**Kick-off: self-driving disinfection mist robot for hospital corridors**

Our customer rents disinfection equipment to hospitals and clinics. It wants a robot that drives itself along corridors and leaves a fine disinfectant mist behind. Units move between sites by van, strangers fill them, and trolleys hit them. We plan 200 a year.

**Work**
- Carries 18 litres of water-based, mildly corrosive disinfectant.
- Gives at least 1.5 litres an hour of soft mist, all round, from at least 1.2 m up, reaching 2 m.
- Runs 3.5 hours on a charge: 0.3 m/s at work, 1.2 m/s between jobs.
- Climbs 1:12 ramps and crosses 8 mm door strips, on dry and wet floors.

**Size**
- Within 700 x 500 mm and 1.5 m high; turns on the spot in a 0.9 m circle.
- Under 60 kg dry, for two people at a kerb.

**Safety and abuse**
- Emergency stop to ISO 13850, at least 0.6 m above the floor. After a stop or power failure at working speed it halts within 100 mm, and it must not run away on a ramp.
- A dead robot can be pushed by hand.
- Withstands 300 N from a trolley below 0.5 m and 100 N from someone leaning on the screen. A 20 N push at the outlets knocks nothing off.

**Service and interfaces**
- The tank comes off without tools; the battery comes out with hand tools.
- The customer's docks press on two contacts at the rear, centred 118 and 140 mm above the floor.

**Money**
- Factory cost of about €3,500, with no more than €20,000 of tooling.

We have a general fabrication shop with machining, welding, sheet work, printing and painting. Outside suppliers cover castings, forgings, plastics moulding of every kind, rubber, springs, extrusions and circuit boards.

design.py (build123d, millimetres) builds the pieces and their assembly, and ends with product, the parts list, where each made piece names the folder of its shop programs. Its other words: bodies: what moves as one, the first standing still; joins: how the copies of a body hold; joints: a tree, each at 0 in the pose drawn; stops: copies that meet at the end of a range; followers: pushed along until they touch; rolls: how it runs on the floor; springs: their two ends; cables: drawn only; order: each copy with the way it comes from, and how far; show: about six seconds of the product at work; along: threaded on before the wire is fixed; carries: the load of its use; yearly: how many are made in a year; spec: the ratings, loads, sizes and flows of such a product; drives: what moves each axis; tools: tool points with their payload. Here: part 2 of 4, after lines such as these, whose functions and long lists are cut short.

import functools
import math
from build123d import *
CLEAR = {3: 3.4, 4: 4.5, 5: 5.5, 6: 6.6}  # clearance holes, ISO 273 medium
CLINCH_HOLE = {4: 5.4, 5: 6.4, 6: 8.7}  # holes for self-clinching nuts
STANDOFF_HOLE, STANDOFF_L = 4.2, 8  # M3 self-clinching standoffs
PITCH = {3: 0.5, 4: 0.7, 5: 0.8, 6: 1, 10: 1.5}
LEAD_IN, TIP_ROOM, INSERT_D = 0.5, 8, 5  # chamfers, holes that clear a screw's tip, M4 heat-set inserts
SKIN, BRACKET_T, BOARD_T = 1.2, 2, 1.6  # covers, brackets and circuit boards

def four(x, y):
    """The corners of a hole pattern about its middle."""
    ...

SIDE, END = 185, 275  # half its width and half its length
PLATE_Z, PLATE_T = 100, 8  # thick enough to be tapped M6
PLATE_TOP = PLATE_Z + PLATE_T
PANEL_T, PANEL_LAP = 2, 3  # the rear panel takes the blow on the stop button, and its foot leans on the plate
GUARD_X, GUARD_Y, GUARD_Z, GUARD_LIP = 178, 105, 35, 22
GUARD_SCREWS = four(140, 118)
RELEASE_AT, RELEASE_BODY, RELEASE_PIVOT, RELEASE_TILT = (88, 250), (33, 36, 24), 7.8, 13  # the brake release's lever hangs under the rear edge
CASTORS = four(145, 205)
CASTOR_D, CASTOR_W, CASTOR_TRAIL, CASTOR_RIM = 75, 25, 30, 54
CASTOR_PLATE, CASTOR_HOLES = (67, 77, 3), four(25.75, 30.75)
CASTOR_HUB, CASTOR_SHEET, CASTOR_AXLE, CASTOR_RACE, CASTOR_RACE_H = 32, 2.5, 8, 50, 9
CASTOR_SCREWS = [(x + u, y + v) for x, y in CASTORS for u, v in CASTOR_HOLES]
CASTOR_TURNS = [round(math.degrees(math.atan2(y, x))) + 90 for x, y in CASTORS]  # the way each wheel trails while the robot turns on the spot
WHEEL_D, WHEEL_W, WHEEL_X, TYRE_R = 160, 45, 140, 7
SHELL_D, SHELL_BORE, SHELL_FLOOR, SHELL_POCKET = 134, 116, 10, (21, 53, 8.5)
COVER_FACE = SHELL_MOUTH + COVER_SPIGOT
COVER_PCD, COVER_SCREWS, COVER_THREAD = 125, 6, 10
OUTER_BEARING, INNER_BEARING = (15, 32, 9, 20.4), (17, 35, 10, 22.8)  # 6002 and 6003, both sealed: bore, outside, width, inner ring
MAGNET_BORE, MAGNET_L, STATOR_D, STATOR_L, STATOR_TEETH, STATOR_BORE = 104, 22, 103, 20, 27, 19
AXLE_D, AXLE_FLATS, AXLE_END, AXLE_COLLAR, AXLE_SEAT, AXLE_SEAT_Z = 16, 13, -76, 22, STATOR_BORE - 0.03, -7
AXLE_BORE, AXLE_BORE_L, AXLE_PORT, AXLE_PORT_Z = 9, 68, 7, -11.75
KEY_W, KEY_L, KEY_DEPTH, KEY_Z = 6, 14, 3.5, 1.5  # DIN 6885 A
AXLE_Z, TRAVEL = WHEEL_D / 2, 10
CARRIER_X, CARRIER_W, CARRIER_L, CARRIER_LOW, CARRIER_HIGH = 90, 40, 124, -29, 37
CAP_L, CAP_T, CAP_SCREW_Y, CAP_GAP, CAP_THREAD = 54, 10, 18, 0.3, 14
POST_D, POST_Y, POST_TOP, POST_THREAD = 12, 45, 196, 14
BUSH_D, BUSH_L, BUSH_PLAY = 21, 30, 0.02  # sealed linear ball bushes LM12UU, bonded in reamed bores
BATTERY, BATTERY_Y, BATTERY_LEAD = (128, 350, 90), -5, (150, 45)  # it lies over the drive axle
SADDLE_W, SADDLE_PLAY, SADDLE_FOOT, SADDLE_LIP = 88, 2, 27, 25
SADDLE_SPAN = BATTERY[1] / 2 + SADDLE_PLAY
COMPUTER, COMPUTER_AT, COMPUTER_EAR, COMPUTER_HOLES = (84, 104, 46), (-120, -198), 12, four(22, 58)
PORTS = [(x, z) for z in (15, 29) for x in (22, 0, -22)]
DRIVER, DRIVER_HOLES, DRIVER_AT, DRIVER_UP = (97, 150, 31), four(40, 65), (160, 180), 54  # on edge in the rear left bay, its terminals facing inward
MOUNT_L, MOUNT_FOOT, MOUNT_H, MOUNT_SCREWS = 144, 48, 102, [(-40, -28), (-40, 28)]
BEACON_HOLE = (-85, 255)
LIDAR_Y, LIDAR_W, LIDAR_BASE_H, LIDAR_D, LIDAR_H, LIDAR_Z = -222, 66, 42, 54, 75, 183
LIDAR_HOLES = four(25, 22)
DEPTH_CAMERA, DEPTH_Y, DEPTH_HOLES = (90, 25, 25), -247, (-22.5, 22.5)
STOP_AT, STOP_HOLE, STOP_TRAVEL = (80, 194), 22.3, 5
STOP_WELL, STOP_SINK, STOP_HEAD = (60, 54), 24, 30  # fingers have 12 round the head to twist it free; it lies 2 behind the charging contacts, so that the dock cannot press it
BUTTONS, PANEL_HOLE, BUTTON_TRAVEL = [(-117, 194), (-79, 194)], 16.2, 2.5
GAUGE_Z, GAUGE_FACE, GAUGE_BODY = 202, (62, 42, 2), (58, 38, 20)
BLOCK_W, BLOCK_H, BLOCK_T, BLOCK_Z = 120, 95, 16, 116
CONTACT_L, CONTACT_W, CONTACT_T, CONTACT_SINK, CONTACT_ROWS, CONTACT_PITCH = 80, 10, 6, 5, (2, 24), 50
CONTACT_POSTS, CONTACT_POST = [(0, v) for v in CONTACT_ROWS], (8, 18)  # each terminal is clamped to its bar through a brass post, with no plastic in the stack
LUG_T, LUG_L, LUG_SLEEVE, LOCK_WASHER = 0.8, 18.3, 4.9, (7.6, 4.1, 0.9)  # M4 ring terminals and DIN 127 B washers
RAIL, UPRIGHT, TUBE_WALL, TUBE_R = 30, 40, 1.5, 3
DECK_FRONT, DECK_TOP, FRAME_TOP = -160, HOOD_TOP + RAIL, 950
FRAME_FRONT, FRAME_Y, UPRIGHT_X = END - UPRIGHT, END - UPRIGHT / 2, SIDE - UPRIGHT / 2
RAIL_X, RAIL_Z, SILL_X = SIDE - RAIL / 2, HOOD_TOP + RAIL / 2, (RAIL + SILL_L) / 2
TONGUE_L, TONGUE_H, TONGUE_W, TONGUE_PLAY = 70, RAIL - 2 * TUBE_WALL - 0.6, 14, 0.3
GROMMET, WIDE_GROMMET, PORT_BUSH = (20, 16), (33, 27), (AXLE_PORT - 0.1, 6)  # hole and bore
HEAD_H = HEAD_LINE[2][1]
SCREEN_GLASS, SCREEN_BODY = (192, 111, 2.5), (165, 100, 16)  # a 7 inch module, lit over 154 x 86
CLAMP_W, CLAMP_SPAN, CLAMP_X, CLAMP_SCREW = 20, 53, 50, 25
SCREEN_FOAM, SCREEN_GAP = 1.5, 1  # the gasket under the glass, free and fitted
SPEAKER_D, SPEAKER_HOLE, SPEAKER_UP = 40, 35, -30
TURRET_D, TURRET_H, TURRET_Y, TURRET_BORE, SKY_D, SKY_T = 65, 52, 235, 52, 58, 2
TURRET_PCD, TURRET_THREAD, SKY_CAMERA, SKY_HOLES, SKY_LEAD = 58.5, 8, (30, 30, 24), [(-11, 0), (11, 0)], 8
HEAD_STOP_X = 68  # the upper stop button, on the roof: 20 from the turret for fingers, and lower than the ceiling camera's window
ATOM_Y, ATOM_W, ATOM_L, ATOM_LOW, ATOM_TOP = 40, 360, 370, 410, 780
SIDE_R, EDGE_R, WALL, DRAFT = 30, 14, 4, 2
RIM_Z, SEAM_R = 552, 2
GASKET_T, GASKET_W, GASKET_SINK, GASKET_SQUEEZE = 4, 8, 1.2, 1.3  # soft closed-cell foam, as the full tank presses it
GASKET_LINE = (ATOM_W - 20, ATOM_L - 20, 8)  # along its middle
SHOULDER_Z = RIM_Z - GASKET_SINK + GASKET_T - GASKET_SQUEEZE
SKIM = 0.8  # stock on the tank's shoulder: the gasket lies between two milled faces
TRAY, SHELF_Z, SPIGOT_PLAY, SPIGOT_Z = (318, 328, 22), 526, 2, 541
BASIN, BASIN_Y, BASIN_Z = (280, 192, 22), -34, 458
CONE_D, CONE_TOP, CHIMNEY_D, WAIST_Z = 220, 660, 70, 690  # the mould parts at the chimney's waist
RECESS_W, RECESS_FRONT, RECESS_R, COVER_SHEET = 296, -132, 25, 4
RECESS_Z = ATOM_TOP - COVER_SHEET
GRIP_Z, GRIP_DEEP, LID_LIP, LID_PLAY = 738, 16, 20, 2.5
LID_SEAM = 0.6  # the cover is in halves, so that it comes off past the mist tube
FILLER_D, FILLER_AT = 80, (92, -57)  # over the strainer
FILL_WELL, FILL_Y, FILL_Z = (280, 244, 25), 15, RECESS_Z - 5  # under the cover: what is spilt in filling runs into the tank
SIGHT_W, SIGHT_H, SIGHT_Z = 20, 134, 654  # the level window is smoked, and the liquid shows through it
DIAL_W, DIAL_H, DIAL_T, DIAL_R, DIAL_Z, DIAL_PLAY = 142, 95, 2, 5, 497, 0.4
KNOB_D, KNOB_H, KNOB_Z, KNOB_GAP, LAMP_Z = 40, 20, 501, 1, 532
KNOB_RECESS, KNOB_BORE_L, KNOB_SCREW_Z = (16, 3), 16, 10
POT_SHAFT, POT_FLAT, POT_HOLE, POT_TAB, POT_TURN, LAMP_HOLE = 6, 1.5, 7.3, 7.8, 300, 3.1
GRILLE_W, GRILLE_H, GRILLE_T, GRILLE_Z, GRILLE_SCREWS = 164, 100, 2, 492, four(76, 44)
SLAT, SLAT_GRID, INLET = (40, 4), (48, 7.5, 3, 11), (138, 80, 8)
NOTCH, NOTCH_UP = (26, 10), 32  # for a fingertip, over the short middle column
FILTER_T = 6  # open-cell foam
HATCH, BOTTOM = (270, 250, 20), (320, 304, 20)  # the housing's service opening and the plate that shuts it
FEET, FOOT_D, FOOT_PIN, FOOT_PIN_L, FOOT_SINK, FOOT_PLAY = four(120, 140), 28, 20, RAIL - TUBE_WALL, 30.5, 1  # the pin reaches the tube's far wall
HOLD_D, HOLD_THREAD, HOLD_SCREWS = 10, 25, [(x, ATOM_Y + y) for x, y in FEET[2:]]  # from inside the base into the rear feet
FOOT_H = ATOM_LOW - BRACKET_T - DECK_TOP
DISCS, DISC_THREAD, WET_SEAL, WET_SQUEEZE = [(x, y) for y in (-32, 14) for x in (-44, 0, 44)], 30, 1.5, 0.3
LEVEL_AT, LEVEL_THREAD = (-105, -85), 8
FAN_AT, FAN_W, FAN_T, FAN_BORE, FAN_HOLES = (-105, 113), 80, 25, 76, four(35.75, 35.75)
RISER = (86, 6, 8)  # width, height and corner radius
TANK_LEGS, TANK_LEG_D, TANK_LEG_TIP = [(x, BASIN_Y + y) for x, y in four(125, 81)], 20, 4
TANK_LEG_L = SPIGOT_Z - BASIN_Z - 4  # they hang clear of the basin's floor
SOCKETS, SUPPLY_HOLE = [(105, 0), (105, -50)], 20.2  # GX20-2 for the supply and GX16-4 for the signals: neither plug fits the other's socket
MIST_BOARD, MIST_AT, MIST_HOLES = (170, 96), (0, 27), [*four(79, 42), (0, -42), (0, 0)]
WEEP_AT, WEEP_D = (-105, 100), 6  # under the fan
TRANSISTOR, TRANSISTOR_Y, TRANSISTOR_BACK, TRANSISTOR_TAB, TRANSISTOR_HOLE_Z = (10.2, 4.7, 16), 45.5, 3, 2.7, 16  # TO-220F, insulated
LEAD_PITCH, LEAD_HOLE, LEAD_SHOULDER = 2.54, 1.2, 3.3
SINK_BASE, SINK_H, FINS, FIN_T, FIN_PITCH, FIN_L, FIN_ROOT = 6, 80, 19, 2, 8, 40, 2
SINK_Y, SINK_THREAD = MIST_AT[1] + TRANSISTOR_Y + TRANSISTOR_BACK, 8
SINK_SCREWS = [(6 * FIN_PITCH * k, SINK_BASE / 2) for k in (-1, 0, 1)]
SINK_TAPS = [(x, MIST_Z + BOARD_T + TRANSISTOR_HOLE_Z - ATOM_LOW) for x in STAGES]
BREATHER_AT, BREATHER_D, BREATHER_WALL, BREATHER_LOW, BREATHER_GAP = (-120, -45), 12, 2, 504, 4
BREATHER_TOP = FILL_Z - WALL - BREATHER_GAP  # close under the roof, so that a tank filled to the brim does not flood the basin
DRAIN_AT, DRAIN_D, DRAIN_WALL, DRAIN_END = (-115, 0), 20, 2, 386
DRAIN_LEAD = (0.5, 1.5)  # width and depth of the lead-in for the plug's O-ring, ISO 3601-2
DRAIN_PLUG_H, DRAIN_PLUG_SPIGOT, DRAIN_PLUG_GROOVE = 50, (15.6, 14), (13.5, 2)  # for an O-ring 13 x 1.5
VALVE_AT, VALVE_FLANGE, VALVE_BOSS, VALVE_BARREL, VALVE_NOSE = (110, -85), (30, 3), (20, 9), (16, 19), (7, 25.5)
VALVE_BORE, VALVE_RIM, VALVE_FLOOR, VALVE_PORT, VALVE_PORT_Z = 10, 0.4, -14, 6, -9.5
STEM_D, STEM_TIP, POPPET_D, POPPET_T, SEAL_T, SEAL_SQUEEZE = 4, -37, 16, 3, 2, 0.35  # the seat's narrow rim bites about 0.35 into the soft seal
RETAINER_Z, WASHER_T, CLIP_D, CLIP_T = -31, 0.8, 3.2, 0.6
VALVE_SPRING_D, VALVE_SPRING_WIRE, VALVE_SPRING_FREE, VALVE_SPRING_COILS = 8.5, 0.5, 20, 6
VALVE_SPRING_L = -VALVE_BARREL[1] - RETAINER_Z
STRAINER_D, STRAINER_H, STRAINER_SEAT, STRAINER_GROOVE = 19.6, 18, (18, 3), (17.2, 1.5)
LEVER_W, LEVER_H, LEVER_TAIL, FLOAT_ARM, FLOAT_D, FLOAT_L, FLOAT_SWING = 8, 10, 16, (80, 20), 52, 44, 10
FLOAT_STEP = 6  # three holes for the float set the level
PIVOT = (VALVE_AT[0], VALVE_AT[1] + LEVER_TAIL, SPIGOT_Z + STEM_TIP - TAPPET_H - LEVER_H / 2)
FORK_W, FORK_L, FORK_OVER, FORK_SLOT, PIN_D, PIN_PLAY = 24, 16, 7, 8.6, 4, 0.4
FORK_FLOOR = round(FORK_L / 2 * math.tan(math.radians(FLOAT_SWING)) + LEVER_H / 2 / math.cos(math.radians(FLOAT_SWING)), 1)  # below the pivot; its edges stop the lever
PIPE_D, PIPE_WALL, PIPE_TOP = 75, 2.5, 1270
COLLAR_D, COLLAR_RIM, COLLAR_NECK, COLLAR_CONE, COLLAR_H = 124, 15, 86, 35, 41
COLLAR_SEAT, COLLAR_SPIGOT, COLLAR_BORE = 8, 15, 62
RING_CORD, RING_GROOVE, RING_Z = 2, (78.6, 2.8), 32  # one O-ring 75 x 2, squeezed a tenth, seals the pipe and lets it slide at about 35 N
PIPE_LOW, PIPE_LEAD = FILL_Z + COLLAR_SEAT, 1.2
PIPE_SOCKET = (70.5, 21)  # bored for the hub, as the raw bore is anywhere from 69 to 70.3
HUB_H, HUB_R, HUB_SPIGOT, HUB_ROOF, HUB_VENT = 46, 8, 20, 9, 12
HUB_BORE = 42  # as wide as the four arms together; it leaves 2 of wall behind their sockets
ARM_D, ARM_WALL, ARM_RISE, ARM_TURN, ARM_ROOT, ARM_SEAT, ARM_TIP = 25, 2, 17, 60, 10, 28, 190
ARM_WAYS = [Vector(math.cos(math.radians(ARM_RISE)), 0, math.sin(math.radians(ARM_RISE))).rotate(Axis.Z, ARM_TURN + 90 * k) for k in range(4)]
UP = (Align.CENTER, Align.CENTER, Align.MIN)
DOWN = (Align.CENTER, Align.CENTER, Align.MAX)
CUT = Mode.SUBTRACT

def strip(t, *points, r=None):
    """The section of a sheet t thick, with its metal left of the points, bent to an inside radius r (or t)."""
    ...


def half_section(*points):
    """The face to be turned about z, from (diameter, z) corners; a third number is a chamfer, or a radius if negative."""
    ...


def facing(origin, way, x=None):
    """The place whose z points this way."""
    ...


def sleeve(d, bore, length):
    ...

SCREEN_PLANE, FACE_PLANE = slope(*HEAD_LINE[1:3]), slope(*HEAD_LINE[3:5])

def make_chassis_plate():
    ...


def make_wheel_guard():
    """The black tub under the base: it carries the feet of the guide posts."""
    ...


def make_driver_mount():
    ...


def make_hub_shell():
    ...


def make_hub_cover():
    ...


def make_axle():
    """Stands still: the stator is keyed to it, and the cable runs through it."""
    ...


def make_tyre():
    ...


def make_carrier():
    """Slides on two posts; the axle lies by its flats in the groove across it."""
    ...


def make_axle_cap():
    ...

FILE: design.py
# Atomizer. Tank and housing are rotomoulded: each is its form, less the same form one wall further in.

def envelope(wall):
    with BuildPart() as block:
        with BuildSketch(Plane.YZ):
            with Locations((0, (ATOM_LOW + ATOM_TOP) / 2)):
                RectangleRounded(ATOM_L - 2 * wall, ATOM_TOP - ATOM_LOW - 2 * wall, SIDE_R - wall)
        extrude(amount=ATOM_W / 2 - wall, both=True)
        fillet(block.faces().filter_by(Axis.X).edges(), EDGE_R - wall)
    return block.part


def hollow(size, y, floor, radius, wall, top=ATOM_TOP + 20):
    """A drafted pocket with a rounded floor; size is its width, length and corner radius at the floor."""
    with BuildPart() as pocket:
        with BuildSketch(Plane((0, y, floor - wall))):
            RectangleRounded(size[0] + 2 * wall, size[1] + 2 * wall, size[2] + wall)
        extrude(amount=top - floor + wall, taper=-DRAFT)
        fillet(pocket.faces().sort_by(Axis.Z)[0].edges(), radius + wall)
    return pocket.part


def level_edges(part, z):
    return part.edges().filter_by_position(Axis.Z, z - 0.01, z + 0.01).filter_by(lambda e: e.bounding_box().size.Z < 0.01)


@functools.cache
def housing_form(wall):
    with BuildPart() as form:
        add(envelope(wall))
        split(bisect_by=Plane.XY.offset(RIM_Z - wall), keep=Keep.BOTTOM)
        add(hollow(TRAY, 0, SHELF_Z, 4, wall, RIM_Z + 5), mode=CUT)
        add(hollow(BASIN, BASIN_Y, BASIN_Z, 6, wall, SHELF_Z + 5), mode=CUT)
        shelf = form.faces().filter_by(Plane.XY).filter_by_position(Axis.Z, SHELF_Z - wall - 0.01, SHELF_Z - wall + 0.01)[0]
        fillet(shelf.inner_wires()[0].edges(), 6 - wall)
        fillet(level_edges(form.part, RIM_Z - wall), 1 if wall else SEAM_R)
    return form.part


def chimney(z):
    """Its bore, drafted both ways from the waist."""
    return CHIMNEY_D + 2 * abs(z - WAIST_Z) * math.tan(math.radians(DRAFT))


@functools.cache
def tank_form(wall):
    low, shoulder, rear = SPIGOT_Z + wall, SHOULDER_Z - SKIM + wall, ATOM_L / 2
    lean = math.atan2((CONE_D - chimney(CONE_TOP)) / 2, CONE_TOP - SPIGOT_Z)
    with BuildPart() as form:
        add(envelope(wall))
        split(bisect_by=Plane.XY.offset(shoulder))
        with BuildSketch(Plane.XY.offset(shoulder)):  # the step that locates the tank in the housing
            RectangleRounded(*[v - 2 * (SPIGOT_PLAY + wall) for v in TRAY[:2]], TRAY[2] - SPIGOT_PLAY - wall)
        extrude(amount=low - shoulder)
        step = form.faces().filter_by(Plane.XY).filter_by_position(Axis.Z, shoulder - 0.01, shoulder + 0.01)[0]
        outer, inner = step.outer_wire().edges(), step.inner_wires()[0].edges()
        fillet(inner, 2 + wall)
        fillet([form.edges().sort_by_distance(e @ 0.5)[0] for e in outer], 1 if wall else SEAM_R)
        mouth, bore = CONE_D + 2 * wall * (1 / math.cos(lean) - math.tan(lean)), chimney(CONE_TOP) + 2 * wall
        knee = low + (mouth - bore) / 2 / math.tan(lean)
        revolve(half_section((0, low), (mouth, low), (bore, knee, wall - 30), *[(chimney(z) + 2 * wall, z) for z in (WAIST_Z, ATOM_TOP)], (0, ATOM_TOP)), Axis.Z, mode=CUT)  # mist cone and chimney
        fillet(level_edges(form.part, low), 6 - wall)
        add(hollow((RECESS_W, ATOM_L, RECESS_R), RECESS_FRONT + rear, RECESS_Z, 2, wall), mode=CUT)  # for the cover
        add(hollow(FILL_WELL, FILL_Y, FILL_Z, 2, wall), mode=CUT)
        add(hollow((RECESS_W - 16, 100, 8), rear - GRIP_DEEP + 50, GRIP_Z, 4, wall), mode=CUT)  # finger room under its lip
    return form.part


def make_tank():
    with BuildPart() as tank:
        add(tank_form(0))
        add(tank_form(WALL), mode=CUT)
        with BuildSketch(Plane.XY.offset(SHOULDER_Z)):
            Rectangle(ATOM_W + 2, ATOM_L + 2)
            RectangleRounded(TRAY[0] + 2, TRAY[1] + 2, TRAY[2] + 1, mode=CUT)
        extrude(amount=-2 * SKIM, mode=CUT)
        with Locations((*FILLER_AT, FILL_Z)):
            Hole(FILLER_D / 2, 2 * WALL)
        with BuildSketch(Plane.XZ.offset(ATOM_L / 2)):
            with Locations((0, SIGHT_Z)):
                SlotOverall(SIGHT_H, SIGHT_W, rotation=90)
        extrude(amount=-2 * WALL, mode=CUT)
        with Locations((*VALVE_AT, SPIGOT_Z)):
            Hole(VALVE_BOSS[0] / 2 + 0.1, 2 * WALL)
        with Locations((*BREATHER_AT, SPIGOT_Z)):
            Hole(BREATHER_D / 2 + 0.05, 2 * WALL)
    return tank.part


def make_breather_pipe():
    return sleeve(BREATHER_D, BREATHER_D - 2 * BREATHER_WALL, BREATHER_TOP - BREATHER_LOW)


def gasket_section():
    wide, long, corner = GASKET_LINE
    with BuildSketch() as section:
        RectangleRounded(wide + GASKET_W, long + GASKET_W, corner + GASKET_W / 2)
        RectangleRounded(wide - GASKET_W, long - GASKET_W, corner - GASKET_W / 2, mode=CUT)
    return section.sketch


def make_housing():
    """Its top is the basin; the dry room beneath holds the fan and the board."""
    with BuildPart() as housing:
        add(housing_form(0))
        add(housing_form(WALL), mode=CUT)
        extrude(Pos(0, 0, RIM_Z) * gasket_section(), amount=-GASKET_SINK, mode=CUT)
        with BuildSketch(Plane.XY.offset(ATOM_LOW)):
            RectangleRounded(*HATCH)
            with Locations(*FEET):
                Circle(INSERT_D / 2)
        extrude(amount=2 * WALL, mode=CUT)
        with BuildSketch(Plane.XY.offset(BASIN_Z)):
            with Locations(*DISCS):
                Circle(DISC_THREAD / 2 + 0.25)
            with Locations(LEVEL_AT):
                Circle(LEVEL_THREAD / 2 + 0.25)
            with Locations(DRAIN_AT):
                Circle(DRAIN_D / 2 + 0.05)
        extrude(amount=-2 * WALL, mode=CUT)
        with BuildSketch(Plane((*FAN_AT, SHELF_Z))):
            Circle(FAN_BORE / 2)
            with Locations(*FAN_HOLES):
                Circle(CLEAR[4] / 2)
        extrude(amount=-2 * WALL, mode=CUT)
        with BuildSketch(Plane.XZ.offset(ATOM_L / 2)):
            with Locations((0, DIAL_Z)):
                RectangleRounded(DIAL_W + 2 * DIAL_PLAY, DIAL_H + 2 * DIAL_PLAY, DIAL_R + DIAL_PLAY)
        extrude(amount=-DIAL_T, mode=CUT)
        with BuildSketch(Plane.XZ.offset(ATOM_L / 2)):
            with Locations((0, KNOB_Z)):
                Circle(POT_HOLE / 2)
            with Locations((POT_TAB, KNOB_Z)):
                Circle(1.5)
            with Locations((0, LAMP_Z)):
                Circle(LAMP_HOLE / 2)
        extrude(amount=-2 * WALL, mode=CUT)
        with BuildSketch(Plane.XZ.offset(-ATOM_L / 2)):
            with Locations((0, GRILLE_Z)):
                RectangleRounded(*INLET)
                with Locations(*GRILLE_SCREWS):
                    Circle(INSERT_D / 2)
        extrude(amount=2 * WALL, mode=CUT)
    return housing.part


def make_bottom_plate():
    with BuildPart() as plate:
        with BuildSketch():
            RectangleRounded(*BOTTOM)
        extrude(amount=-BRACKET_T)
        with Locations(*FEET):
            Hole(CLEAR[4] / 2)
        for place, d in zip([*SOCKETS, DRAIN_AT, WEEP_AT], [SUPPLY_HOLE, PANEL_HOLE, DRAIN_D + 4, WEEP_D]):
            with Locations(place):
                Hole(d / 2)
        with Locations(MIST_AT), Locations(*MIST_HOLES):
            Hole(STANDOFF_HOLE / 2)
        with Locations((0, SINK_Y)), Locations(*SINK_SCREWS):
            Hole(CLEAR[3] / 2)
    return plate.part


def make_foot():
    sink, tapped, core = FOOT_SINK - FOOT_PIN_L, HOLD_THREAD - FOOT_PIN_L, HOLD_D - PITCH[HOLD_D]
    with BuildPart() as foot:
        revolve(half_section((CLEAR[4], FOOT_H), (FOOT_D, FOOT_H), (FOOT_D, 0, LEAD_IN), (FOOT_PIN, 0), (FOOT_PIN, -FOOT_PIN_L, 2), (HOLD_D, -FOOT_PIN_L), (HOLD_D, tapped),
                             (core, tapped), (core, sink), (CLEAR[4], sink)), Axis.Z)
    return foot.part


def make_drain_pipe():
    bore, length, (wide, deep) = DRAIN_D - 2 * DRAIN_WALL, BASIN_Z - DRAIN_END, DRAIN_LEAD
    with BuildPart() as pipe:
        revolve(half_section((bore, 0), (DRAIN_D, 0), (DRAIN_D, length), (bore + 2 * wide, length), (bore, length - deep)), Axis.Z)
    return pipe.part


def make_drain_plug(grooved=True):
    """Its head stands out of the liquid."""
    (spigot, deep), (groove, wide) = DRAIN_PLUG_SPIGOT, DRAIN_PLUG_GROOVE
    with BuildPart() as plug:
        revolve(half_section((0, -deep), (spigot, -deep, 1), (spigot, 0), (DRAIN_D, 0), (DRAIN_D, DRAIN_PLUG_H, 2), (0, DRAIN_PLUG_H)), Axis.Z)
        if grooved:
            with BuildSketch(Plane.XY.offset(-deep / 2)):
                Circle(DRAIN_D / 2)
                Circle(groove / 2, mode=CUT)
            extrude(amount=wide / 2, both=True, mode=CUT)
    return plug.part


def sink_section():
    with BuildSketch() as section:
        Rectangle((FINS - 1) * FIN_PITCH + FIN_T, SINK_BASE, align=(Align.CENTER, Align.MIN))
        with GridLocations(FIN_PITCH, 0, FINS, 1):
            Rectangle(FIN_T, SINK_BASE + FIN_L, align=(Align.CENTER, Align.MIN))
        face, roots, tips = section.vertices().group_by(Axis.Y)
        fillet(roots, FIN_ROOT)
        fillet([*face, *tips], 0.4 * FIN_T)
    return section.sketch


def make_heat_sink():
    with BuildPart() as sink:
        extrude(sink_section(), amount=SINK_H)
        with Locations(*SINK_SCREWS):
            Cylinder(1.5, SINK_THREAD, align=UP, mode=CUT)
        with Locations(*[facing((x, 0, z), (0, 1, 0)) for x, z in SINK_TAPS]):
            Cylinder(1.5, SINK_BASE + FIN_ROOT, align=UP, mode=CUT)
    return sink.part


def make_rim_gasket():
    with BuildPart() as gasket:
        extrude(gasket_section(), amount=GASKET_T)
    return gasket.part


def make_air_riser():
    """Lifts the fan's mouth and its screw holes above the shelf, so that splashes and condensate run back to the basin."""
    wide, high, corner = RISER
    with BuildPart() as riser:
        with BuildSketch():
            RectangleRounded(wide, wide, corner)
            Circle(FAN_BORE / 2, mode=CUT)
        extrude(amount=high)
        with Locations(*FAN_HOLES):
            Hole(CLEAR[4] / 2)
    return riser.part


def make_tank_leg():
    """On a table the tank stands on four of these. On the housing the gasket is its only seat: the legs hang in the corners of the basin, and jam
    against the walls if the mist tube is pushed, so that the tank tilts 3 degrees at most, and comes off only straight up."""
    with BuildPart() as leg:
        Cylinder(TANK_LEG_D / 2, TANK_LEG_L, align=DOWN)
        chamfer(leg.faces().sort_by(Axis.Z)[0].edges(), TANK_LEG_TIP)
    return leg.part


def make_grille():
    with BuildPart() as grille:
        with BuildSketch():
            RectangleRounded(GRILLE_W, GRILLE_H, 5)
            with Locations(*[slat for slat in GridLocations(*SLAT_GRID) if slat.position.X or slat.position.Y < NOTCH_UP - 2 * NOTCH[1]]):
                SlotOverall(*SLAT, mode=CUT)
            with Locations((0, NOTCH_UP)):
                SlotOverall(*NOTCH, mode=CUT)
            with Locations(*GRILLE_SCREWS):
                Circle(CLEAR[4] / 2, mode=CUT)
        extrude(amount=GRILLE_T)
    return grille.part


def make_air_filter():
    with BuildPart() as mat:
        with BuildSketch():
            RectangleRounded(*INLET)
        extrude(amount=FILTER_T)
    return mat.part


def make_knob_panel():
    with BuildPart() as panel:
        with BuildSketch():
            RectangleRounded(DIAL_W, DIAL_H, DIAL_R)
            with Locations((0, KNOB_Z - DIAL_Z)):
                Circle(POT_HOLE / 2, mode=CUT)
            with Locations((0, LAMP_Z - DIAL_Z)):
                Circle(LAMP_HOLE / 2, mode=CUT)
        extrude(amount=DIAL_T)
    return panel.part


def make_knob():
    d, deep = KNOB_RECESS
    with BuildPart() as knob:
        revolve(half_section((0, KNOB_H), (KNOB_D, KNOB_H, 2), (KNOB_D, 0, LEAD_IN), (d, 0), (d, deep), (POT_SHAFT + 0.1, deep), (POT_SHAFT + 0.1, KNOB_BORE_L), (0, KNOB_BORE_L)), Axis.Z)
        with Locations(facing((0, 0, KNOB_SCREW_Z), (0, -1, 0))):
            Cylinder(2, KNOB_D, align=UP, mode=CUT)
    return knob.part


def make_level_window():
    with BuildPart() as window:
        with BuildSketch():
            SlotOverall(SIGHT_H - 0.1, SIGHT_W - 0.1, rotation=90)
        extrude(amount=WALL)
    return window.part


def make_left_cover():
    """Half of the tank's cover; it is lifted by its rear lip for filling."""
    t, rear, edge, front = COVER_SHEET, ATOM_L / 2, RECESS_W / 2 - LID_PLAY, RECESS_FRONT + LID_PLAY
    with BuildPart() as cover:
        extrude(Plane.YZ.offset(LID_SEAM / 2) * strip(t, (rear, t - LID_LIP), (rear, t), (front, t)), amount=edge - LID_SEAM / 2, dir=(1, 0, 0))
        fillet(cover.edges().filter_by(Axis.Z).sort_by_distance((edge, front, 0))[0], RECESS_R - LID_PLAY)
        chamfer(cover.edges().filter_by(Axis.Y).sort_by_distance((edge, rear, t - LID_LIP))[0], 11)
        Hole(COLLAR_D / 2 + 1)
    return cover.part


def make_right_cover():
    with BuildPart() as cover:
        add(make_left_cover().mirror(Plane.YZ))
    return cover.part


def make_valve_body(grooved=True):
    (flange, flange_t), (boss, seat), (barrel, barrel_l), (nose, nose_l), guide = VALVE_FLANGE, VALVE_BOSS, VALVE_BARREL, VALVE_NOSE, STEM_D + 0.2
    step, step_h = STRAINER_SEAT
    with BuildPart() as body:
        revolve(half_section((VALVE_BORE, seat), (VALVE_BORE + 2 * VALVE_RIM, seat), (step, WALL + step_h), (step, WALL), (boss, WALL), (boss, 0), (flange, 0), (flange, -flange_t), (barrel, -flange_t),
                             (barrel, -barrel_l, LEAD_IN), (nose, -barrel_l), (nose, -nose_l, LEAD_IN), (guide, -nose_l), (guide, VALVE_FLOOR), (VALVE_BORE, VALVE_FLOOR)), Axis.Z)
        if grooved:
            with Locations((0, 0, WALL)):
                add(sleeve(boss, *STRAINER_GROOVE), mode=CUT)
        with Locations(facing((0, 0, VALVE_PORT_Z), (1, 0, 0))):
            Hole(VALVE_PORT / 2)
    return body.part


def make_poppet():
    under, clip = VALVE_BOSS[1] + SEAL_T - SEAL_SQUEEZE, RETAINER_Z - WASHER_T
    groove = clip - CLIP_T - 0.05
    with BuildPart() as poppet:
        revolve(half_section((0, under + POPPET_T), (POPPET_D, under + POPPET_T), (POPPET_D, under), (STEM_D, under), (STEM_D, clip), (CLIP_D, clip),
                             (CLIP_D, groove), (STEM_D, groove), (STEM_D, STEM_TIP, 1), (0, STEM_TIP)), Axis.Z)
    return poppet.part


def make_valve_seal():
    return sleeve(POPPET_D, STEM_D, SEAL_T)


def make_valve_spring():
    return sleeve(VALVE_SPRING_D, VALVE_SPRING_D - 2 * VALVE_SPRING_WIRE, VALVE_SPRING_L)


def make_float_lever():
    """As the float sinks, the tappet in the tail lifts the poppet."""
    (arm, rise), h = FLOAT_ARM, LEVER_H / 2
    low, high = rise - h - FLOAT_STEP, rise + h + FLOAT_STEP
    with BuildPart() as lever:
        with BuildSketch(Plane.YZ) as outline:
            Polygon((-LEVER_TAIL - 8, -h), (20, -h), (arm - 14, low), (arm + 7, low), (arm + 7, high), (arm - 7, high), (arm - 20, low + 9), (20, h), (-LEVER_TAIL - 8, h), align=None)
            fillet(outline.vertices(), 3)
            Circle(PIN_D / 2 + 0.1, mode=CUT)
            with Locations(FLOAT_ARM), GridLocations(0, FLOAT_STEP, 1, 3):
                Circle(CLEAR[4] / 2, mode=CUT)
        extrude(amount=LEVER_W / 2, both=True)
        with Locations((0, -LEVER_TAIL)):
            Hole(2)
    return lever.part


def make_float_fork():
    with BuildPart() as fork:
        with Locations((0, 0, FORK_OVER)):
            Box(FORK_W, FORK_L, PIVOT[2] + FORK_OVER - BASIN_Z, align=DOWN)
            Box(FORK_SLOT, FORK_L, FORK_OVER + FORK_FLOOR, align=DOWN, mode=CUT)
        with Locations(facing((0, 0, 0), (1, 0, 0))):
            Hole(PIN_D / 2 + 0.1)
    return fork.part


# Mist tube

def make_collar(grooved=True):
    socket, spigot = PIPE_D + 0.4, round(chimney(FILL_Z - COLLAR_SPIGOT) - 0.6, 1)  # metric PVC pipe is up to 0.3 over size
    with BuildPart() as collar:
        revolve(half_section((COLLAR_BORE, -COLLAR_SPIGOT), (spigot, -COLLAR_SPIGOT, 1), (spigot, 0), (COLLAR_D, 0), (COLLAR_D, COLLAR_RIM, -8), (COLLAR_NECK, COLLAR_CONE, -6),
                             (COLLAR_NECK, COLLAR_H, -2), (socket, COLLAR_H, 1), (socket, COLLAR_SEAT), (COLLAR_BORE, COLLAR_SEAT)), Axis.Z)
        if grooved:
            with Locations((0, 0, RING_Z)):
                Cylinder(RING_GROOVE[0] / 2, RING_GROOVE[1], mode=CUT)
    return collar.part


def make_mist_pipe():
    bore, length, (socket, deep) = PIPE_D - 2 * PIPE_WALL, PIPE_TOP - PIPE_LOW, PIPE_SOCKET
    with BuildPart() as pipe:
        revolve(half_section((bore, 0), (PIPE_D, 0, PIPE_LEAD), (PIPE_D, length), (socket, length), (socket, length - deep), (bore, length - deep)), Axis.Z)
    return pipe.part


def make_outlet_hub():
    spigot, roof = PIPE_SOCKET[0] - 0.1, HUB_H - HUB_ROOF
    with BuildPart() as hub:
        revolve(half_section((HUB_VENT, HUB_H), (PIPE_D, HUB_H, -HUB_R), (PIPE_D, 0), (spigot, 0), (spigot, -HUB_SPIGOT, 1), (COLLAR_BORE, -HUB_SPIGOT), (HUB_BORE, -2),
                             (HUB_BORE, roof), (HUB_VENT, roof)), Axis.Z)
        for way in ARM_WAYS:
            with Locations(Plane((0, 0, ARM_ROOT), z_dir=way)):
                Cylinder(ARM_D / 2 - ARM_WALL, PIPE_D, align=UP, mode=CUT)
                with Locations((0, 0, ARM_SEAT)):
                    Cylinder(ARM_D / 2 + 0.05, PIPE_D, align=UP, mode=CUT)
    return hub.part


def make_outlet_arm():
    return sleeve(ARM_D, ARM_D - 2 * ARM_WALL, ARM_TIP - ARM_SEAT)


# Standard parts

def make_screw(kind, d, length):
    """ISO 7380 button head, ISO 4762 cap, or a pan head with a cross recess."""
    head, high, key = {"button": {4: (7.6, 2.2, 2.5), 5: (9.5, 2.75, 3), 6: (10.5, 3.3, 4), 10: (17.5, 5.5, 6)},
                       "cap": {6: (10, 6, 5)}, "pan": {3: (5.6, 2.4, 3)}}[kind][d]
    crown = [(head, high, 0.1 * d)] if kind == "cap" else [(head, 0.25 * high), (0.85 * head, 0.6 * high), (0.55 * head, high)]
    with BuildPart() as screw:
        revolve(half_section((0, -length), (d, -length, 0.11 * d), (d, 0), (head, 0), *crown, (0, high)), Axis.Z)
        with BuildSketch(Plane.XY.offset(high)):
            if kind == "pan":
                Rectangle(key, 0.7)
                Rectangle(0.7, key)
            else:
                RegularPolygon(key / 2, 6, major_radius=False)
        extrude(amount=-0.6 * high, mode=CUT)
    return screw.part


def make_set_screw(d, length):
    with BuildPart() as screw:
        revolve(half_section((0, -length), (d, -length, 0.75), (d, 0), (0, 0)), Axis.Z)
        with BuildSketch():
            RegularPolygon(d / 4, 6, major_radius=False)
        extrude(amount=-2.5, mode=CUT)
    return screw.part


def make_nut(d, flats, high):
    with BuildPart() as nut:
        with BuildSketch():
            RegularPolygon(flats / 2, 6, major_radius=False)
            Circle(d / 2, mode=CUT)
        extrude(amount=high)
    return nut.part


def make_clinch_nut(d):
    body, high = {4: (7.9, 2), 5: (8.7, 2), 6: (11, 4)}[d]
    with BuildPart() as nut:
        revolve(half_section((d, -0.9), (CLINCH_HOLE[d], -0.9), (CLINCH_HOLE[d], 0), (body, 0), (body, high), (d, high)), Axis.Z)
    return nut.part


def make_insert():
    with BuildPart() as insert:
        Cylinder(INSERT_D / 2, 4, align=DOWN)
        Hole(2)
    return insert.part


def make_grommet(hole, bore, panel, high=2):
    rim, lip = hole + 4, hole + 2.4
    with BuildPart() as grommet:
        revolve(half_section((bore, high), (rim, high, -1), (rim, 0), (hole, 0), (hole, -panel), (lip, -panel), (lip, -panel - 2, 1.5), (bore, -panel - 2)), Axis.Z)
    return grommet.part


def make_cable_bush():
    hole, bore = GROMMET
    length = BRACKET_T + UPRIGHT + 3
    with BuildPart() as bush:
        revolve(half_section((bore, 2, -0.8), (hole + 4, 2), (hole + 4, 0), (hole - 0.4, 0), (hole - 0.4, -length, LEAD_IN), (bore, -length, -0.8)), Axis.Z)
    return bush.part


def make_hole_plug(d):
    with BuildPart() as plug:
        revolve(half_section((0, 1.2), (d + 3, 1.2, 0.6), (d + 3, 0), (d, 0), (d, -TUBE_WALL), (d + 0.8, -TUBE_WALL), (d - 1, -7), (d - 2.4, -7), (d - 2, 0), (0, 0)), Axis.Z)
    return plug.part


def make_o_ring(bore, cord):
    with BuildPart() as ring:
        Torus((bore + cord) / 2, cord / 2)
    return ring.part


def make_inner_ring(bore, outside, width, ring):
    with BuildPart() as inner:
        revolve(half_section((bore, 0, 0.3), (ring, 0), (ring, width), (bore, width, 0.3)), Axis.Z)
    return inner.part


def make_outer_ring(bore, outside, width, ring):
    with BuildPart() as outer:
        revolve(half_section((ring + 0.5, 0), (outside, 0, 0.3), (outside, width, 0.3), (ring + 0.5, width)), Axis.Z)
    return outer.part


def make_key():
    with BuildPart() as key:
        with BuildSketch(Plane.YZ):
            SlotOverall(KEY_L, KEY_W, rotation=90)
        extrude(amount=KEY_W)
    return key.part


def make_pin():
    near, far = FORK_W + PIN_PLAY, FORK_W + PIN_PLAY + CLIP_T + 0.05
    with BuildPart() as pin:
        revolve(half_section((0, -1.5), (7, -1.5), (7, 0), (PIN_D, 0), (PIN_D, near), (CLIP_D, near), (CLIP_D, far), (PIN_D, far), (PIN_D, far + 2, 0.4), (0, far + 2)), Axis.Z)
    return pin.part


def make_e_clip():
    with BuildPart() as clip:
        with BuildSketch():
            Circle(3.5)
            Circle(CLIP_D / 2, mode=CUT)
            Rectangle(4, 2.7, align=(Align.MIN, Align.CENTER), mode=CUT)
        extrude(amount=CLIP_T)
    return clip.part


def make_lug():
    """A crimped ring terminal; its wire leaves toward +x."""
    with BuildPart() as lug:
        with BuildSketch():
            Circle(4.25)
            Rectangle(8, 4, align=(Align.MIN, Align.CENTER))
            Circle(2.15, mode=CUT)
        extrude(amount=LUG_T)
        with Locations(facing((LUG_L, 0, LUG_SLEEVE / 2), (1, 0, 0))):
            Cylinder(LUG_SLEEVE / 2, LUG_L - 7, align=DOWN)
    return lug.part


def make_lock_washer():
    outside, bore, t = LOCK_WASHER
    with BuildPart() as washer:
        add(sleeve(outside, bore, t))
        with Locations((-outside / 2, 0, t / 2)):
            Box(outside / 2, 0.3, 4 * t, rotation=(30, 0, 0), mode=CUT)
    return washer.part

def make_filler_cap():
    """A closed grommet with a grip in its middle; the tank's vacuum draws its rim down."""
    rim, bead, cup = FILLER_D + 8, FILLER_D + 2.4, FILLER_D - 10
    with BuildPart() as cap:
        revolve(half_section((0, 3), (16, 3, -1), (10, -6), (cup, -6), (cup, 3), (rim, 3, -1.5), (rim, 0), (FILLER_D, 0), (FILLER_D, -WALL), (bead, -WALL), (FILLER_D - 2, -9), (0, -9)), Axis.Z)
    return cap.part


def make_lamp():
    with BuildPart() as lamp:
        revolve(half_section((0, 0), (3.8, 0), (3.8, 1), (3, 1), (3, 5.16, -1.4), (0, 5.16)), Axis.Z)
        Box(3, 0.5, 4, align=DOWN)
    return lamp.part


# Bought units

def panel_unit(head, high, thread, length, edge):
    """A head on z = 0 over a threaded barrel."""
    with BuildPart() as unit:
        revolve(half_section((0, high), (head, high, -edge), (head, 0), (thread, 0), (thread, -length), (0, -length)), Axis.Z)
    return unit.part


def make_castor_plate():
    wide, long, t = CASTOR_PLATE
    crown = t + CASTOR_RACE_H + CASTOR_SHEET
    with BuildPart() as plate:
        with BuildSketch():
            RectangleRounded(wide, long, 6)
        extrude(amount=-t)
        with Locations(*CASTOR_HOLES):
            Hole(CLEAR[6] / 2)
        revolve(half_section((0, -t), (36, -t), (46, -t - 4), (10, -t - 4), (10, -crown - 0.1), (15, -crown - 0.1), (10, -crown - 2.5), (0, -crown - 2.5)), Axis.Z)  # upper race and king pin
    return plate.part


def make_castor_fork():
    """The wheel trails at +x."""
    top, axle = -CASTOR_PLATE[2] - CASTOR_RACE_H, CASTOR_D / 2 - PLATE_Z
    leg = CASTOR_HUB / 2 + CASTOR_SHEET
    with BuildPart() as fork:
        extrude(Plane.YZ * strip(CASTOR_SHEET, (leg, -PLATE_Z), (leg, top), (-leg, top), (-leg, -PLATE_Z)), amount=CASTOR_D, both=True)
        with BuildSketch(Plane.XZ):
            with Locations((CASTOR_TRAIL, axle)):
                Circle(1.3 * CASTOR_AXLE)
            with Locations((0, top - CASTOR_RACE_H / 2)):
                Rectangle(CASTOR_RACE, CASTOR_RACE_H)
            make_hull()
        extrude(amount=CASTOR_D, both=True, mode=Mode.INTERSECT)
        with Locations((0, 0, top)):
            Cone(CASTOR_RACE / 2, CASTOR_RACE / 2 - 2, 4.9, align=UP)  # lower race
            Hole(5.1, CASTOR_RACE_H)
        for side in (-1, 1):
            with BuildSketch(Plane((CASTOR_TRAIL, side * leg, axle), (1, 0, 0), (0, side, 0))):
                RegularPolygon(6.5, 6, major_radius=False)
            extrude(amount=5)
        with Locations(facing((CASTOR_TRAIL, 0, axle), (0, 1, 0))):
            Cylinder(CASTOR_AXLE / 2, 2 * leg)
    return fork.part


def make_castor_hub():
    w, bore = CASTOR_W / 2 - 1, CASTOR_AXLE + 0.2
    half = [(bore, CASTOR_HUB / 2 - 0.2), (18, CASTOR_HUB / 2 - 0.2), (20, w - 6), (CASTOR_RIM - 10, w - 6), (CASTOR_RIM - 8, w), (CASTOR_RIM, w)]
    with BuildPart() as hub:
        revolve(half_section(*half, *[(d, -z) for d, z in half[::-1]]), Axis.Z)
    return hub.part


def make_castor_tread():
    w = CASTOR_W / 2
    with BuildPart() as tread:
        revolve(half_section((CASTOR_RIM, -w), (CASTOR_D, -w, -5), (CASTOR_D, w, -5), (CASTOR_RIM, w)), Axis.Z)
    return tread.part


STATOR_Z = SHELL_FLOOR - MAGNET_L / 2
ENCODER_D, ENCODER_T = (54, 42), 2


def make_stator_core():
    with BuildPart() as core:
        with BuildSketch(Plane.XY.offset(STATOR_Z)):
            Circle(STATOR_D / 2)
            Circle(31, mode=CUT)
            with PolarLocations(43, STATOR_TEETH):
                Rectangle(12, 5, mode=CUT)
        extrude(amount=STATOR_L / 2, both=True)
        revolve(half_section((STATOR_BORE, AXLE_SEAT_Z), (32, AXLE_SEAT_Z), (32, -2), (63, -2), (63, 2), (32, 2), (32, SHELL_FLOOR - 1), (STATOR_BORE, SHELL_FLOOR - 1)), Axis.Z)
        Box(AXLE_SEAT / 2 + KEY_W - KEY_DEPTH + 0.3, KEY_W, 2 * STATOR_L, align=(Align.MIN, Align.CENTER, Align.CENTER), mode=CUT)
    return core.part


def make_winding():
    with BuildPart() as winding:
        with BuildSketch(Plane.XY.offset(STATOR_Z)):
            with PolarLocations(43, STATOR_TEETH):
                Rectangle(11.8, 4.8)
        extrude(amount=STATOR_L / 2 + 1, both=True)
        for side in (-1, 1):
            near, far = STATOR_Z + side * STATOR_L / 2, STATOR_Z + side * (STATOR_L / 2 + 4)
            revolve(half_section((72, near), (100, near), (100, far, -3), (72, far, -3)), Axis.Z)
    return winding.part


def make_sensor_head():
    """Hall sensors and the encoder's reader, on the stator's web. Both face the encoder ring: the Hall sensors read its commutation track."""
    with BuildPart() as head:
        with Locations((24, 0, -2)):
            Box(10, 16, -2 - COVER_FACE - ENCODER_T - 0.6, align=DOWN)
    return head.part


def tapped_box(size, holes, d, deep, corner=3):
    with BuildPart() as box:
        with BuildSketch():
            RectangleRounded(*size[:2], corner)
        extrude(amount=size[2])
        with Locations(*holes):
            Cylinder(d / 2, deep, align=UP, mode=CUT)
    return box.part


def make_battery():
    with BuildPart() as battery:
        Box(*BATTERY, align=UP)
        fillet(battery.edges().filter_by(Axis.Z), 5)
        with Locations(facing((BATTERY[0] / 2, *BATTERY_LEAD), (1, 0, 0))):
            Cylinder(8, 12, align=UP)  # gland of its lead
    return battery.part


def make_computer():
    with BuildPart() as computer:
        Box(*COMPUTER, align=UP)
        fillet(computer.edges().filter_by(Axis.Z), 3)
        Box(COMPUTER[0] - 24, COMPUTER[1] + 2 * COMPUTER_EAR, BRACKET_T, align=UP)
        with Locations(*COMPUTER_HOLES):
            Hole(CLEAR[4] / 2)
        with Locations((0, 0, COMPUTER[2])), GridLocations(9, 0, 8, 1):
            Box(5, COMPUTER[1], 9, align=DOWN, mode=CUT)  # fins
        with Locations(*[(x, COMPUTER[1] / 2, z) for x, z in PORTS]):
            Box(13, 6, 8, mode=CUT)
    return computer.part


def make_motor_driver():
    with BuildPart() as driver:
        add(tapped_box(DRIVER, DRIVER_HOLES, 4, 8))
        with Locations((0, 0, DRIVER[2])), GridLocations(0, DRIVER[1], 1, 2):
            Box(DRIVER[0] - 16, 20, 14, align=DOWN, mode=CUT)  # terminal rows
    return driver.part


def make_lidar():
    with BuildPart() as lidar:
        add(tapped_box((LIDAR_W, LIDAR_W, LIDAR_BASE_H), LIDAR_HOLES, 3, 6, corner=5))
        revolve(half_section((0, LIDAR_BASE_H), (LIDAR_D, LIDAR_BASE_H), (LIDAR_D - 4, LIDAR_H, -3), (0, LIDAR_H)), Axis.Z)
    return lidar.part


def make_depth_camera():
    wide, high, deep = DEPTH_CAMERA
    with BuildPart() as camera:
        add(tapped_box((wide, high, deep), [(x, 0) for x in DEPTH_HOLES], 3, 6, corner=8))
        with Locations((0, 0, deep)), GridLocations(25, 0, 3, 1):
            Hole(5, 1)  # lenses and projector
    return camera.part


def make_sky_camera():
    with BuildPart() as camera:
        add(tapped_box(SKY_CAMERA, SKY_HOLES, 3, 6))
        Cylinder(8, TURRET_H - 8, align=UP)
    return camera.part


def make_screen():
    with BuildPart() as screen:
        with BuildSketch():
            RectangleRounded(*SCREEN_GLASS[:2], 4)
        extrude(amount=SCREEN_GLASS[2])
        with BuildSketch():
            RectangleRounded(*SCREEN_BODY[:2], 2)
        extrude(amount=-SCREEN_BODY[2])
        with Locations((0, 0, -SCREEN_BODY[2])), Locations(*four(CLAMP_X, CLAMP_SCREW)):
            Cylinder(1.5, 6, align=UP, mode=CUT)
    return screen.part


def make_speaker():
    with BuildPart() as speaker:
        revolve(half_section((0, -2), (SPEAKER_HOLE, -0.7), (SPEAKER_HOLE, 0), (SPEAKER_D, 0), (SPEAKER_D, -1.5), (33, -3.7), (17, -3.7), (17, -5.5), (0, -5.5)), Axis.Z)
    return speaker.part


def make_gauge():
    wide, high, deep = GAUGE_BODY
    with BuildPart() as gauge:
        with BuildSketch():
            RectangleRounded(*GAUGE_FACE[:2], 2)
        extrude(amount=GAUGE_FACE[2])
        Box(wide, high, deep, align=DOWN)
        with BuildSketch(Plane.XZ):  # a catch on each end
            Polygon((0, -PANEL_T), (wide / 2 + 0.8, -PANEL_T), (wide / 2, -8), (0, -8), align=None)
            mirror(about=Plane.YZ)
        extrude(amount=6, both=True)
        with Locations((0, 0, -0.6)), GridLocations(wide - 4, 0, 2, 1):
            Box(2, high, deep, align=DOWN, mode=CUT)
    return gauge.part


def make_stop_body():
    with BuildPart() as body:
        add(panel_unit(29.5, 11, 22, 13, 1.2))
        with Locations((0, 0, 11)):
            Hole(9.15, STOP_TRAVEL + 1)
    return body.part


def make_stop_head():
    with BuildPart() as head:
        revolve(half_section((0, 39), (STOP_HEAD, 39, -9.5), (STOP_HEAD, 20, -1.5), (18, 20), (18, 10.2), (0, 10.2)), Axis.Z)
    return head.part


def make_stop_contacts():
    with BuildPart() as contacts:
        with Locations((0, 0, -13)):
            Box(29.5, 29.5, 6, align=DOWN)
            with Locations((0, 0, -6)), GridLocations(10, 0, 2, 1):
                Box(9.7, 38, 28, align=DOWN)
    return contacts.part


def make_release_switch():
    """Its case lies behind the panel, and its lever swings along x."""
    with BuildPart() as switch:
        Box(*RELEASE_BODY, align=DOWN)
        revolve(half_section((0, 0), (12, 0), (12, 12, 0.8), (8.7, 12), (8.7, 3), (0, 3)), Axis.Z)
        with Locations((0, 0, -RELEASE_BODY[2])), GridLocations(12, 9, 2, 4):
            Box(0.8, 6.3, 8, align=DOWN)
    return switch.part


def make_release_lever():
    with BuildPart() as lever:
        Sphere(4.3)
        revolve(half_section((0, 0), (4, 0), (6, 21.5, -2), (0, 21.5)), Axis.Z)
    return lever.part


def make_button_body():
    with BuildPart() as body:
        add(panel_unit(18, 2, 16, 15, 0.8))
        Cylinder(7, 26, align=DOWN)
        with Locations((0, 0, 2)):
            Hole(6.1, 2.6 + BUTTON_TRAVEL)
        with Locations((0, 0, -26)), GridLocations(4, 0, 3, 1):
            Box(0.5, 2.8, 7, align=DOWN)
    return body.part


def make_button_cap():
    with BuildPart() as cap:
        with Locations((0, 0, -0.5)):
            Cylinder(6, 2.8, align=UP)
    return cap.part


def make_socket():
    """GX16: its flange lies behind the panel, and the plug comes from +z."""
    with BuildPart() as socket:
        revolve(half_section((0, 1), (13.2, 1), (13.2, 11.5), (16, 11.5), (16, 0), (19, 0), (19, -2.5), (16, -2.5), (16, -7.5), (0, -7.5)), Axis.Z)
        with Locations((0, 0, -7.5)), PolarLocations(3.8, 4):
            Cylinder(1, 4.5, align=DOWN)
    return socket.part


def make_plug():
    with BuildPart() as plug:
        revolve(half_section((0, 1), (12.9, 1), (12.9, 11.5), (16, 11.5), (16, 4.5), (19, 4.5), (19, 15), (17, 15), (17, 30), (12, 34), (12, 40), (0, 40)), Axis.Z)
    return plug.part


def make_supply_socket():
    """GX20, placed like the GX16."""
    with BuildPart() as socket:
        revolve(half_section((0, 1), (17, 1), (17, 13), (20, 13), (20, 0), (24, 0), (24, -2.5), (20, -2.5), (20, -8.5), (0, -8.5)), Axis.Z)
        with Locations((0, 0, -8.5)), PolarLocations(4, 2):
            Cylinder(1.5, 5, align=DOWN)
    return socket.part


def make_supply_plug():
    with BuildPart() as plug:
        revolve(half_section((0, 1), (16.7, 1), (16.7, 13), (20, 13), (20, 4.5), (23.5, 4.5), (23.5, 17), (21, 17), (21, 34), (15, 39), (15, 45), (0, 45)), Axis.Z)
    return plug.part


def make_strainer():
    """A cap over the valve's seat; the mesh in its windows is left out"""
    (neck, width), bore, roof = STRAINER_GROOVE, STRAINER_SEAT[0] + 0.1, STRAINER_H - 1
    with BuildPart() as cap:
        revolve(half_section((bore, 0), (STRAINER_D, 0), (STRAINER_D, STRAINER_H, LEAD_IN), (0, STRAINER_H), (0, roof), (bore, roof), (bore, width), (neck + 0.1, width - 0.1), (neck + 0.1, 1)), Axis.Z)
        with Locations((0, 0, STRAINER_SEAT[1] + 1)), PolarLocations(bore / 2, 4):
            Box(6, 10, roof - STRAINER_SEAT[1] - 2, align=UP, mode=CUT)
    return cap.part


def make_transducer():
    """A 20 mm piezo disc, sealed in a threaded holder."""
    with BuildPart() as holder:
        add(panel_unit(38, 3, DISC_THREAD, 18, 1))
        with Locations((0, 0, 3)):
            Hole(10, 1.5)
    return holder.part


def make_level_switch():
    with BuildPart() as switch:
        revolve(half_section((0, 62), (12, 62), (12, 60), (7, 60), (7, 4), (17, 4), (17, 0), (LEVEL_THREAD, 0), (LEVEL_THREAD, -14), (0, -14)), Axis.Z)
        with Locations((0, 0, 22), (0, 0, 46)):
            Cylinder(9.5, 14)  # floats
    return switch.part


def make_float():
    with BuildPart() as body:
        revolve(half_section((4, 0), (FLOAT_D, 0, -5), (FLOAT_D, FLOAT_L, -5), (0, FLOAT_L), (0, 10), (4, 10)), Axis.Z)
    return body.part


def make_fan_frame():
    """The air leaves at z = 0, toward -z."""
    with BuildPart() as frame:
        with BuildSketch(Plane.XY, Plane.XY.offset(FAN_T - 4)):
            RectangleRounded(FAN_W, FAN_W, 3.5)
        extrude(amount=4)
        Cylinder(FAN_W / 2 - 0.2, FAN_T, align=UP)
        with Locations(*FAN_HOLES):
            Cylinder(4, FAN_T, align=UP)
        Hole(FAN_BORE / 2)
        Cylinder(17.5, 3, align=UP)
        with PolarLocations(FAN_BORE / 4 + 0.5, 4):
            Box(FAN_BORE / 2, 4, 3, align=UP)
        with Locations(*FAN_HOLES):
            Hole(2.15)
    return frame.part


def make_fan_rotor():
    with BuildPart() as rotor:
        with Locations((0, 0, 3.4)):
            Cylinder(17.5, FAN_T - 4, align=UP)
        with Locations((0, 0, FAN_T / 2 + 1.4)), PolarLocations(25, 7):
            Box(21, 22, 1.2, rotation=(45, 0, 0))
    return rotor.part


def make_pot_body():
    with BuildPart() as body:
        revolve(half_section((0, -8.5), (16.5, -8.5, -0.8), (16.5, 0), (7, 0), (7, 7), (POT_SHAFT + 0.1, 7), (POT_SHAFT + 0.1, -1.5), (0, -1.5)), Axis.Z)
        with Locations((0, -11, -3)):
            Box(14, 13, 1.4)  # lugs
        with Locations((POT_TAB, 0, 0.5)):
            Box(0.9, 2.4, 2)
    return body.part


def make_pot_shaft():
    with BuildPart() as shaft:
        revolve(half_section((0, -1.4), (POT_SHAFT, -1.4), (POT_SHAFT, 20, LEAD_IN), (0, 20)), Axis.Z)
        with Locations((0, -POT_FLAT - 2, 15)):
            Box(POT_SHAFT, 4, 10, mode=CUT)
    return shaft.part


def make_transistor():
    """Stands on the board by the shoulders of its leads, its back toward +y."""
    wide, thick, high = TRANSISTOR
    back = (Align.CENTER, Align.MAX, Align.MIN)
    with BuildPart() as transistor:
        with Locations((0, TRANSISTOR_BACK, LEAD_SHOULDER)):
            Box(wide, TRANSISTOR_TAB, high, align=back)
            Box(wide, thick, 9, align=back)
        with GridLocations(LEAD_PITCH, 0, 3, 1):
            Box(1.4, 0.5, LEAD_SHOULDER, align=UP)
            Box(0.8, 0.5, BOARD_T + 1, align=DOWN)
        with Locations(facing((0, 0, TRANSISTOR_HOLE_Z), (0, 1, 0))):
            Hole(1.6)
    return transistor.part


# Places

PX, NX, PY, NY, PZ, NZ = (1, 0, 0), (-1, 0, 0), (0, 1, 0), (0, -1, 0), (0, 0, 1), (0, 0, -1)


def front(x, y, z):
    return facing((x, y, z), NY)


def rear(x, y, z):
    return facing((x, y, z), PY, NX)


def under(x, y, z):
    return facing((x, y, z), NZ)


SIGNS = (1, -1)  # left, right
SIDES = [Rot(0, 0, 0), Rot(0, 0, 180)]
HUBS = [side * facing((WHEEL_X, 0, AXLE_Z), PX) for side in SIDES]
CARRIERS = [side * Pos(CARRIER_X, 0, AXLE_Z) for side in SIDES]
POSTS = [(s * CARRIER_X, s * y) for s in SIGNS for y in (-POST_Y, POST_Y)]
FORKS = [Location((x, y, PLATE_Z), turn) for (x, y), turn in zip(CASTORS, CASTOR_TURNS)]
CASTOR_AXLES = [fork * facing((CASTOR_TRAIL, 0, CASTOR_D / 2 - PLATE_Z), PY) for fork in FORKS]
SADDLE_WALLS = [front(0, SADDLE_SPAN, 0), facing((BATTERY[0] / 2 + SADDLE_PLAY, 0, 0), NX)]
MOUNT = Pos(*DRIVER_AT, PLATE_TOP)
DRIVE = MOUNT * facing((-BRACKET_T, 0, DRIVER_UP), NX, PZ)
STOP = rear(STOP_AT[0], END - STOP_SINK, STOP_AT[1])
BLOCK = rear(0, END, BLOCK_Z)
LUGS = [BLOCK * facing((x, v, BLOCK_T - CONTACT_SINK - CONTACT_POST[1]), NZ, (s, 0, 0)) for (x, v), s in zip(CONTACT_POSTS, SIGNS)]
RELEASE = facing((*RELEASE_AT, PLATE_TOP), NZ, NY)
RELEASE_LEVER = RELEASE * Location((0, 0, RELEASE_PIVOT), (0, RELEASE_TILT, 0))
HEAD = Pos(0, 0, FRAME_TOP)
SCREEN, FACE, ROOF = HEAD * SCREEN_PLANE.offset(SCREEN_GAP).location, HEAD * FACE_PLANE.location, HEAD * Pos(0, TURRET_Y, HEAD_H)
HEAD_STOP = ROOF * Pos(HEAD_STOP_X, 0, 0)
TONGUES = [facing((s * (SIDE - TUBE_WALL - TONGUE_PLAY), FRAME_FRONT, RAIL_Z), (-s, 0, 0)) for s in SIGNS]
CORNERS = [(s, s * (SIDE - UPRIGHT), FRAME_TOP - UPRIGHT) for s in SIGNS]
ATOM = Pos(0, ATOM_Y, 0)
POT = ATOM * front(0, WALL - ATOM_L / 2, KNOB_Z)
KNOB = POT * Pos(0, 0, WALL + KNOB_GAP)
FAN = ATOM * under(*FAN_AT, SHELF_Z - WALL)
VALVE, LEVER = ATOM * Pos(*VALVE_AT, SPIGOT_Z), ATOM * Pos(PIVOT)
SUPPLY_JACK, SIGNAL_JACK = (ATOM * under(x, y, ATOM_LOW) for x, y in SOCKETS)
SINK = ATOM * Pos(0, SINK_Y, ATOM_LOW)
WET_FLOOR = BASIN_Z + WET_SEAL - WET_SQUEEZE

if __name__ == "__main__":
    m3x6, m3x8 = make_screw("pan", 3, 6), make_screw("pan", 3, 8)
    m4x6, m4x8, m5x8, m5x12, m6x10, m6x12 = (make_screw("button", *size) for size in [(4, 6), (4, 8), (5, 8), (5, 12), (6, 10), (6, 12)])
    standoff, nut_16, nut_12 = sleeve(STANDOFF_HOLE, 3, STANDOFF_L), make_nut(16, 18, 2.5), make_nut(12, 14, 2)
    assembly = Compound(children=[
        Pos(0, 0, PLATE_Z) * make_chassis_plate(),  # Chassis plate-1
        Pos(*BEACON_HOLE, PLATE_TOP) * make_grommet(*GROMMET, PLATE_T),  # Plate grommet-1
        *[Pos(x, y, PLATE_Z) * make_castor_plate() for x, y in CASTORS],  # Castor plate
        *[place * make_castor_fork() for place in FORKS],  # Castor fork
        *[place * make_castor_hub() for place in CASTOR_AXLES],  # Castor hub
        *[place * make_castor_tread() for place in CASTOR_AXLES],  # Castor tread
        *[under(x, y, PLATE_Z - CASTOR_PLATE[2]) * m6x10 for x, y in CASTOR_SCREWS],  # Castor screw
        Pos(0, 0, GUARD_Z) * make_wheel_guard(),  # Wheel guard-1
        *[under(x, y, PLATE_Z - BRACKET_T) * m5x8 for x, y in GUARD_SCREWS],  # Guard screw
        MOUNT * make_driver_mount(),  # Driver mount-1
        *[MOUNT * Pos(x, y, BRACKET_T) * m4x8 for x, y in MOUNT_SCREWS],  # Mount screw
        DRIVE * make_motor_driver(),  # Motor driver-1
        *[DRIVE * under(x, y, -BRACKET_T) * m4x8 for x, y in DRIVER_HOLES],  # Driver screw
        RELEASE * make_release_switch(),  # Brake release-1
        RELEASE_LEVER * make_release_lever(),  # Brake release lever-1
        RELEASE * Pos(0, 0, PLATE_T) * nut_12,  # Brake release nut-1

        *[hub * make_axle() for hub in HUBS],  # Axle
        *[hub * Pos(AXLE_SEAT / 2 - KEY_DEPTH, 0, KEY_Z) * make_key() for hub in HUBS],  # Stator key
        *[hub * facing((AXLE_BORE / 2, 0, AXLE_PORT_Z), PX) * sleeve(*PORT_BUSH, 8) for hub in HUBS],  # Lead bush
        *[hub * make_stator_core() for hub in HUBS],  # Stator core
        *[hub * make_winding() for hub in HUBS],  # Stator winding
        *[hub * make_sensor_head() for hub in HUBS],  # Hall sensor head
        *[hub * Pos(0, 0, COVER_FACE - INNER_BEARING[2]) * make_inner_ring(*INNER_BEARING) for hub in HUBS],  # Cover bearing inner
        *[hub * Pos(0, 0, COVER_FACE - INNER_BEARING[2]) * make_outer_ring(*INNER_BEARING) for hub in HUBS],  # Cover bearing outer
        *[hub * Pos(0, 0, SHELL_FLOOR) * make_inner_ring(*OUTER_BEARING) for hub in HUBS],  # Shell bearing inner
        *[hub * Pos(0, 0, SHELL_FLOOR) * make_outer_ring(*OUTER_BEARING) for hub in HUBS],  # Shell bearing outer
        *[hub * make_hub_shell() for hub in HUBS],  # Hub shell
        *[hub * Pos(0, 0, SHELL_FLOOR - MAGNET_L) * sleeve(SHELL_BORE - 0.05, MAGNET_BORE, MAGNET_L) for hub in HUBS],  # Magnet ring
        *[hub * make_tyre() for hub in HUBS],  # Tyre
        *[hub * make_hub_cover() for hub in HUBS],  # Hub cover
        *[hub * Pos(0, 0, COVER_FACE) * sleeve(*ENCODER_D, ENCODER_T) for hub in HUBS],  # Encoder ring
        *[hub * place * under(0, 0, -WHEEL_W / 2) * make_screw("button", 4, 12) for hub in HUBS for place in PolarLocations(COVER_PCD / 2, COVER_SCREWS)],  # Cover screw
        *[place * make_carrier() for place in CARRIERS],  # Carrier
        *[Pos(x, y, AXLE_Z + z) * sleeve(BUSH_D - BUSH_PLAY, POST_D + 0.04, BUSH_L) for z in (CARRIER_LOW, CARRIER_HIGH - BUSH_L) for x, y in POSTS],  # Bush
        *[place * Pos(0, 0, AXLE_FLATS / 2) * make_axle_cap() for place in CARRIERS],  # Axle cap
        *[place * Pos(0, s * CAP_SCREW_Y, AXLE_FLATS / 2 + CAP_T) * make_screw("cap", 6, 20) for place in CARRIERS for s in SIGNS],  # Cap screw
